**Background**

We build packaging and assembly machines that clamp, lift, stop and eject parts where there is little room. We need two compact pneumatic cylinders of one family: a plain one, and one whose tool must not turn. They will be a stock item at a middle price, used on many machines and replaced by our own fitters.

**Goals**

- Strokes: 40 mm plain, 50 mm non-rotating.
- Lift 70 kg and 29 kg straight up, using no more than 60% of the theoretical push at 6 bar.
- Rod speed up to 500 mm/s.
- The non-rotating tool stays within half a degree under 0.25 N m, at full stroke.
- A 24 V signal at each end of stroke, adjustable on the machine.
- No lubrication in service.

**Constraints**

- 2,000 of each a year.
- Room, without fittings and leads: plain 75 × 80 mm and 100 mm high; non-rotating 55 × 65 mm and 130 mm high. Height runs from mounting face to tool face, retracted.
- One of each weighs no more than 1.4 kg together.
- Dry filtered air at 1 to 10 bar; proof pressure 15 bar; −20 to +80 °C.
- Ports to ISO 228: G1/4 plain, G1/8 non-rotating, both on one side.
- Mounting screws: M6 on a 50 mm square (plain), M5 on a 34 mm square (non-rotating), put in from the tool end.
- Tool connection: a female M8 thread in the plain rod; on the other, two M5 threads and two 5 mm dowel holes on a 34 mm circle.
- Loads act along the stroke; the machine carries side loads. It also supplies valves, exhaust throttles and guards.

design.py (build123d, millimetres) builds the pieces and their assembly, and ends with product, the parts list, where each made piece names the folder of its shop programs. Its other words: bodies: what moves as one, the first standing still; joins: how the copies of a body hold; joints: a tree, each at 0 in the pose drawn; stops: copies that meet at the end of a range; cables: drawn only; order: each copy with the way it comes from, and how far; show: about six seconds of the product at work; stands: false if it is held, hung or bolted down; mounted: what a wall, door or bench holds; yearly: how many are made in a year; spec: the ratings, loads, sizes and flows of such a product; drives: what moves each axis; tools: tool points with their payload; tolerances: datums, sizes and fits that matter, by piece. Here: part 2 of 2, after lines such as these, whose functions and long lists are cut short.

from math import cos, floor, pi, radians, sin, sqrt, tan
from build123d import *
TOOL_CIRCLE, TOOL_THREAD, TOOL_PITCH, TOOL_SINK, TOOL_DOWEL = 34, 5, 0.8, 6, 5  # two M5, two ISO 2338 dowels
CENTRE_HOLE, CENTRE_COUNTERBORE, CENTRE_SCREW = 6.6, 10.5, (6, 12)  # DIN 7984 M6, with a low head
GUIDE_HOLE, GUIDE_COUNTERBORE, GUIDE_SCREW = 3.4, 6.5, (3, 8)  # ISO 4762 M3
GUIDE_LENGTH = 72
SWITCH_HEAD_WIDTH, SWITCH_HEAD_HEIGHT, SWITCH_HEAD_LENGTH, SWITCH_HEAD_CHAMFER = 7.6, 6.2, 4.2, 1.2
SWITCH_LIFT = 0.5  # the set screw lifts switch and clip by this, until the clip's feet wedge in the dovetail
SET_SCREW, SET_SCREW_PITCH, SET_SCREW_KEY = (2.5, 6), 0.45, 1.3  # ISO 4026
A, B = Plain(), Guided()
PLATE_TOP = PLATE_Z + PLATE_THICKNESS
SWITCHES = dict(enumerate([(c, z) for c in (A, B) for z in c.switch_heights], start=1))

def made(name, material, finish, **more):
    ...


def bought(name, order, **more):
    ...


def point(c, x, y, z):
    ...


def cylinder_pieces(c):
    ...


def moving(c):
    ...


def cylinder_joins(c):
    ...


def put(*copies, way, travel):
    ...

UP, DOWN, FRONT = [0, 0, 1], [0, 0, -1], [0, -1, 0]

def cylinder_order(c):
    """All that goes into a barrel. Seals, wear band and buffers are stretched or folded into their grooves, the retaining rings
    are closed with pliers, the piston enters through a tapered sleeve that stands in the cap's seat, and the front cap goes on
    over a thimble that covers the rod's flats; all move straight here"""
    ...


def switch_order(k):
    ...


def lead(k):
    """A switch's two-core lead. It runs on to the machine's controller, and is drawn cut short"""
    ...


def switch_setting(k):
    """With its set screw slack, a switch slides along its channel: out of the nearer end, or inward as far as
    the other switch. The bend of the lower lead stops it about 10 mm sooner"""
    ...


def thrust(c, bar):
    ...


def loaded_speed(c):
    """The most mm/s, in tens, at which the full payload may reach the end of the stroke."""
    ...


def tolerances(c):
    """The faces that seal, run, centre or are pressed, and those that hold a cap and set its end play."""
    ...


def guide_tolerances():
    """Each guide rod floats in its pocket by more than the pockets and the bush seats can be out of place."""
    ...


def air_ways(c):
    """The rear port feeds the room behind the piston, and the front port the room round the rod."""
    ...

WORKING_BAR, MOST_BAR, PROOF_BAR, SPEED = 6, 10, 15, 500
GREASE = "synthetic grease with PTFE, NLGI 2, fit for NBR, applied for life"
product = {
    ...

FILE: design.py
    "pieces": {
        **cylinder_pieces(A),
        **cylinder_pieces(B),
        **made("Tool plate", "aluminium 6061-T6", "black anodised"),
        **made("Guide rod", "stainless steel 303", "stainless steel"),
        **made("Guide bush", "phosphor bronze", "bronze"),
        **made("Switch clip", "acetal (POM)", "#c4c8ca plastic"),
        **bought("Centre screw, thread lock", "low-head socket cap screw DIN 7984 M%gx%g, 8.8" % CENTRE_SCREW, material="bolt steel 23MnB4", finish="zinc steel",
                 threads=[{"male": True, "d": CENTRE_SCREW[0], "pitch": B.rod_pitch, "from": [0, 0, 0], "to": [0, 0, -CENTRE_SCREW[1]]}]),
        **bought("Guide screw, thread lock", "ISO4762 M%gx%g" % GUIDE_SCREW, finish="zinc steel"),
        **bought("Switch set screw", "ISO4026 M%gx%g" % SET_SCREW, finish="blackened steel"),
        **bought("Proximity switch", "magnetic reed proximity switch 24 V 0.25 A, two-wire, potted, with lead", material="PA6-GF30", finish="black plastic", grams=2,
                 threads=[{"male": False, "d": SET_SCREW[0], "pitch": SET_SCREW_PITCH,
                           "from": [0, -SWITCH_HEAD_HEIGHT, SWITCH_HEAD_LENGTH / 2], "to": [0, -SWITCH_LIFT, SWITCH_HEAD_LENGTH / 2]}]),
    },
    "bodies": {
        # The barrels aren't joined: each is bolted to the machine, and they count as one fixed body
        "barrels": ["Barrel 50-1", "Barrel 32-1"],
        "plain rod": moving(A),
        "guided rod": moving(B) + ["Tool plate-1", "Centre screw, thread lock-1", "Guide rod-1", "Guide rod-2", "Guide screw, thread lock-1", "Guide screw, thread lock-2"],
        **{f"switch {k}": [f"Proximity switch-{k}", f"Switch clip-{k}", f"Switch set screw-{k}"] for k in SWITCHES},
    },
    "joins": cylinder_joins(A) + cylinder_joins(B) + [[f"Guide bush-{k}", "Barrel 32-1", "press"] for k in (1, 2)],
    "joints": [{"name": f"stroke {c.bore}", "type": "slide", "on": "barrels", "moves": body, "at": point(c, 0, 0, c.front_seat_z), "axis": UP, "range": [0, c.stroke]}
               for c, body in ((A, "plain rod"), (B, "guided rod"))] + [switch_setting(k) for k in SWITCHES],
    "stops": [{"joint": f"stroke {c.bore}", "at": at, "between": [f"Buffer {c.bore}-{k}", f"{cap} cap {c.bore}-1"]}
              for c in (A, B) for at, k, cap in ((0, 1, "Rear"), (c.stroke, 2, "Front"))],
    # Rated and peak are the push at 6 and 10 bar; the pull is less by the rod's area, 10% and 14%. The series has no air cushions:
    # the machine's exhaust throttles are set so that rod and load reach a buffer with no more than the impact energy.
    "drives": [{"joint": f"stroke {c.bore}", "by": [f"Barrel {c.bore}-1", f"Piston {c.bore}-1"],
                "rated": thrust(c, WORKING_BAR), "peak": thrust(c, MOST_BAR), "speed": SPEED, "brake": False,
                "impact_joules": c.impact, "end_speed_with_payload": loaded_speed(c)} for c in (A, B)],
    "tools": [{"on": "Piston rod 16-1", "at": point(A, 0, 0, A.rod_end_z), "payload_kg": A.payload},
              {"on": "Tool plate-1", "at": point(B, 0, 0, PLATE_TOP), "payload_kg": B.payload}],
    # Supply: filtered air at 1 to 10 bar from the machine's 5/2 valve, through the two ports of each barrel; its stop button vents that supply.
    # The air needs no oil: seals, bore, rods and guide bushes are greased for life.
    # One rail, 24 V DC and 0.25 A at most, from the machine's controller. Each of the four switches (retracted and extended,
    # on each cylinder) has its own two-core lead: one core from +24 V, one back to a digital input. There is no board and no brake.
    "cables": [lead(k) for k in SWITCHES],
    "order": [
        {"put": ["Barrel 50-1"]},
        *cylinder_order(A), *switch_order(1), *switch_order(2),
        put("Barrel 32-1", way=UP, travel=B.length),
        put("Guide bush-1", "Guide bush-2", way=UP, travel=10),  # H6/p6, with retaining compound; then their grooves are filled with GREASE
        *cylinder_order(B), *switch_order(3), *switch_order(4),
        # The guide screws are only started here, and get their 0.7 N m last, with the rods in their bushes
        {"group": "guide set", "steps": [
            {"put": ["Tool plate-1"]},
            put("Guide rod-1", "Guide rod-2", way=DOWN, travel=10),
            put("Guide screw, thread lock-1", "Guide screw, thread lock-2", way=UP, travel=15)]},
        put("@guide set", way=UP, travel=GUIDE_LENGTH + 10),
        put("Centre screw, thread lock-1", way=UP, travel=25),  # 5 N m, holding the rod by its flats, while the guides are still slack
    ],
    "show": [{"move": {"stroke 50": A.stroke}, "seconds": 1}, {"move": {"stroke 32": B.stroke}, "seconds": 1},
             {"move": {"stroke 32": 0}, "seconds": 1}, {"move": {"stroke 50": 0}, "seconds": 1},
             {"move": {"stroke 50": A.stroke, "stroke 32": B.stroke}, "seconds": 1}, {"move": {"stroke 50": 0, "stroke 32": 0}, "seconds": 1}],
    "tolerances": {**tolerances(A), **tolerances(B), **guide_tolerances()},
    "stands": False,
    "mounted": ["Barrel 50-1", "Barrel 32-1"],
    "spec": {
        "grams": 1200,
        "celsius": [-20, 80],
        "volts": 24,
        "lubricant": GREASE,
        "mates": [["Barrel 50-1", A.port_name], ["Barrel 50-1", f"holes {A.hole_pitch}"], ["Piston rod 16-1", f"M{A.rod_thread}"],
                  ["Barrel 32-1", B.port_name], ["Barrel 32-1", f"holes {B.hole_pitch}"], ["Tool plate-1", f"M{TOOL_THREAD}"]],
        "loads": [{"in": f"Barrel {c.bore}-1", "bar": PROOF_BAR} for c in (A, B)]
                 + [{"on": copy, "newtons": thrust(c, MOST_BAR), "way": DOWN, "at": point(c, 0, 0, z)}
                    for c, copy, z in ((A, "Piston rod 16-1", A.rod_end_z), (B, "Tool plate-1", PLATE_TOP))],
        "work": [{"drive": f"stroke {c.bore}", "by": "fluid", "out": f"stroke {c.bore}", "travel": c.stroke,
                  "newtons": round(0.7 * thrust(c, WORKING_BAR)), "rated": thrust(c, WORKING_BAR)} for c in (A, B)],
        "flows": [flow for c in (A, B) for flow in air_ways(c)],
    },
}
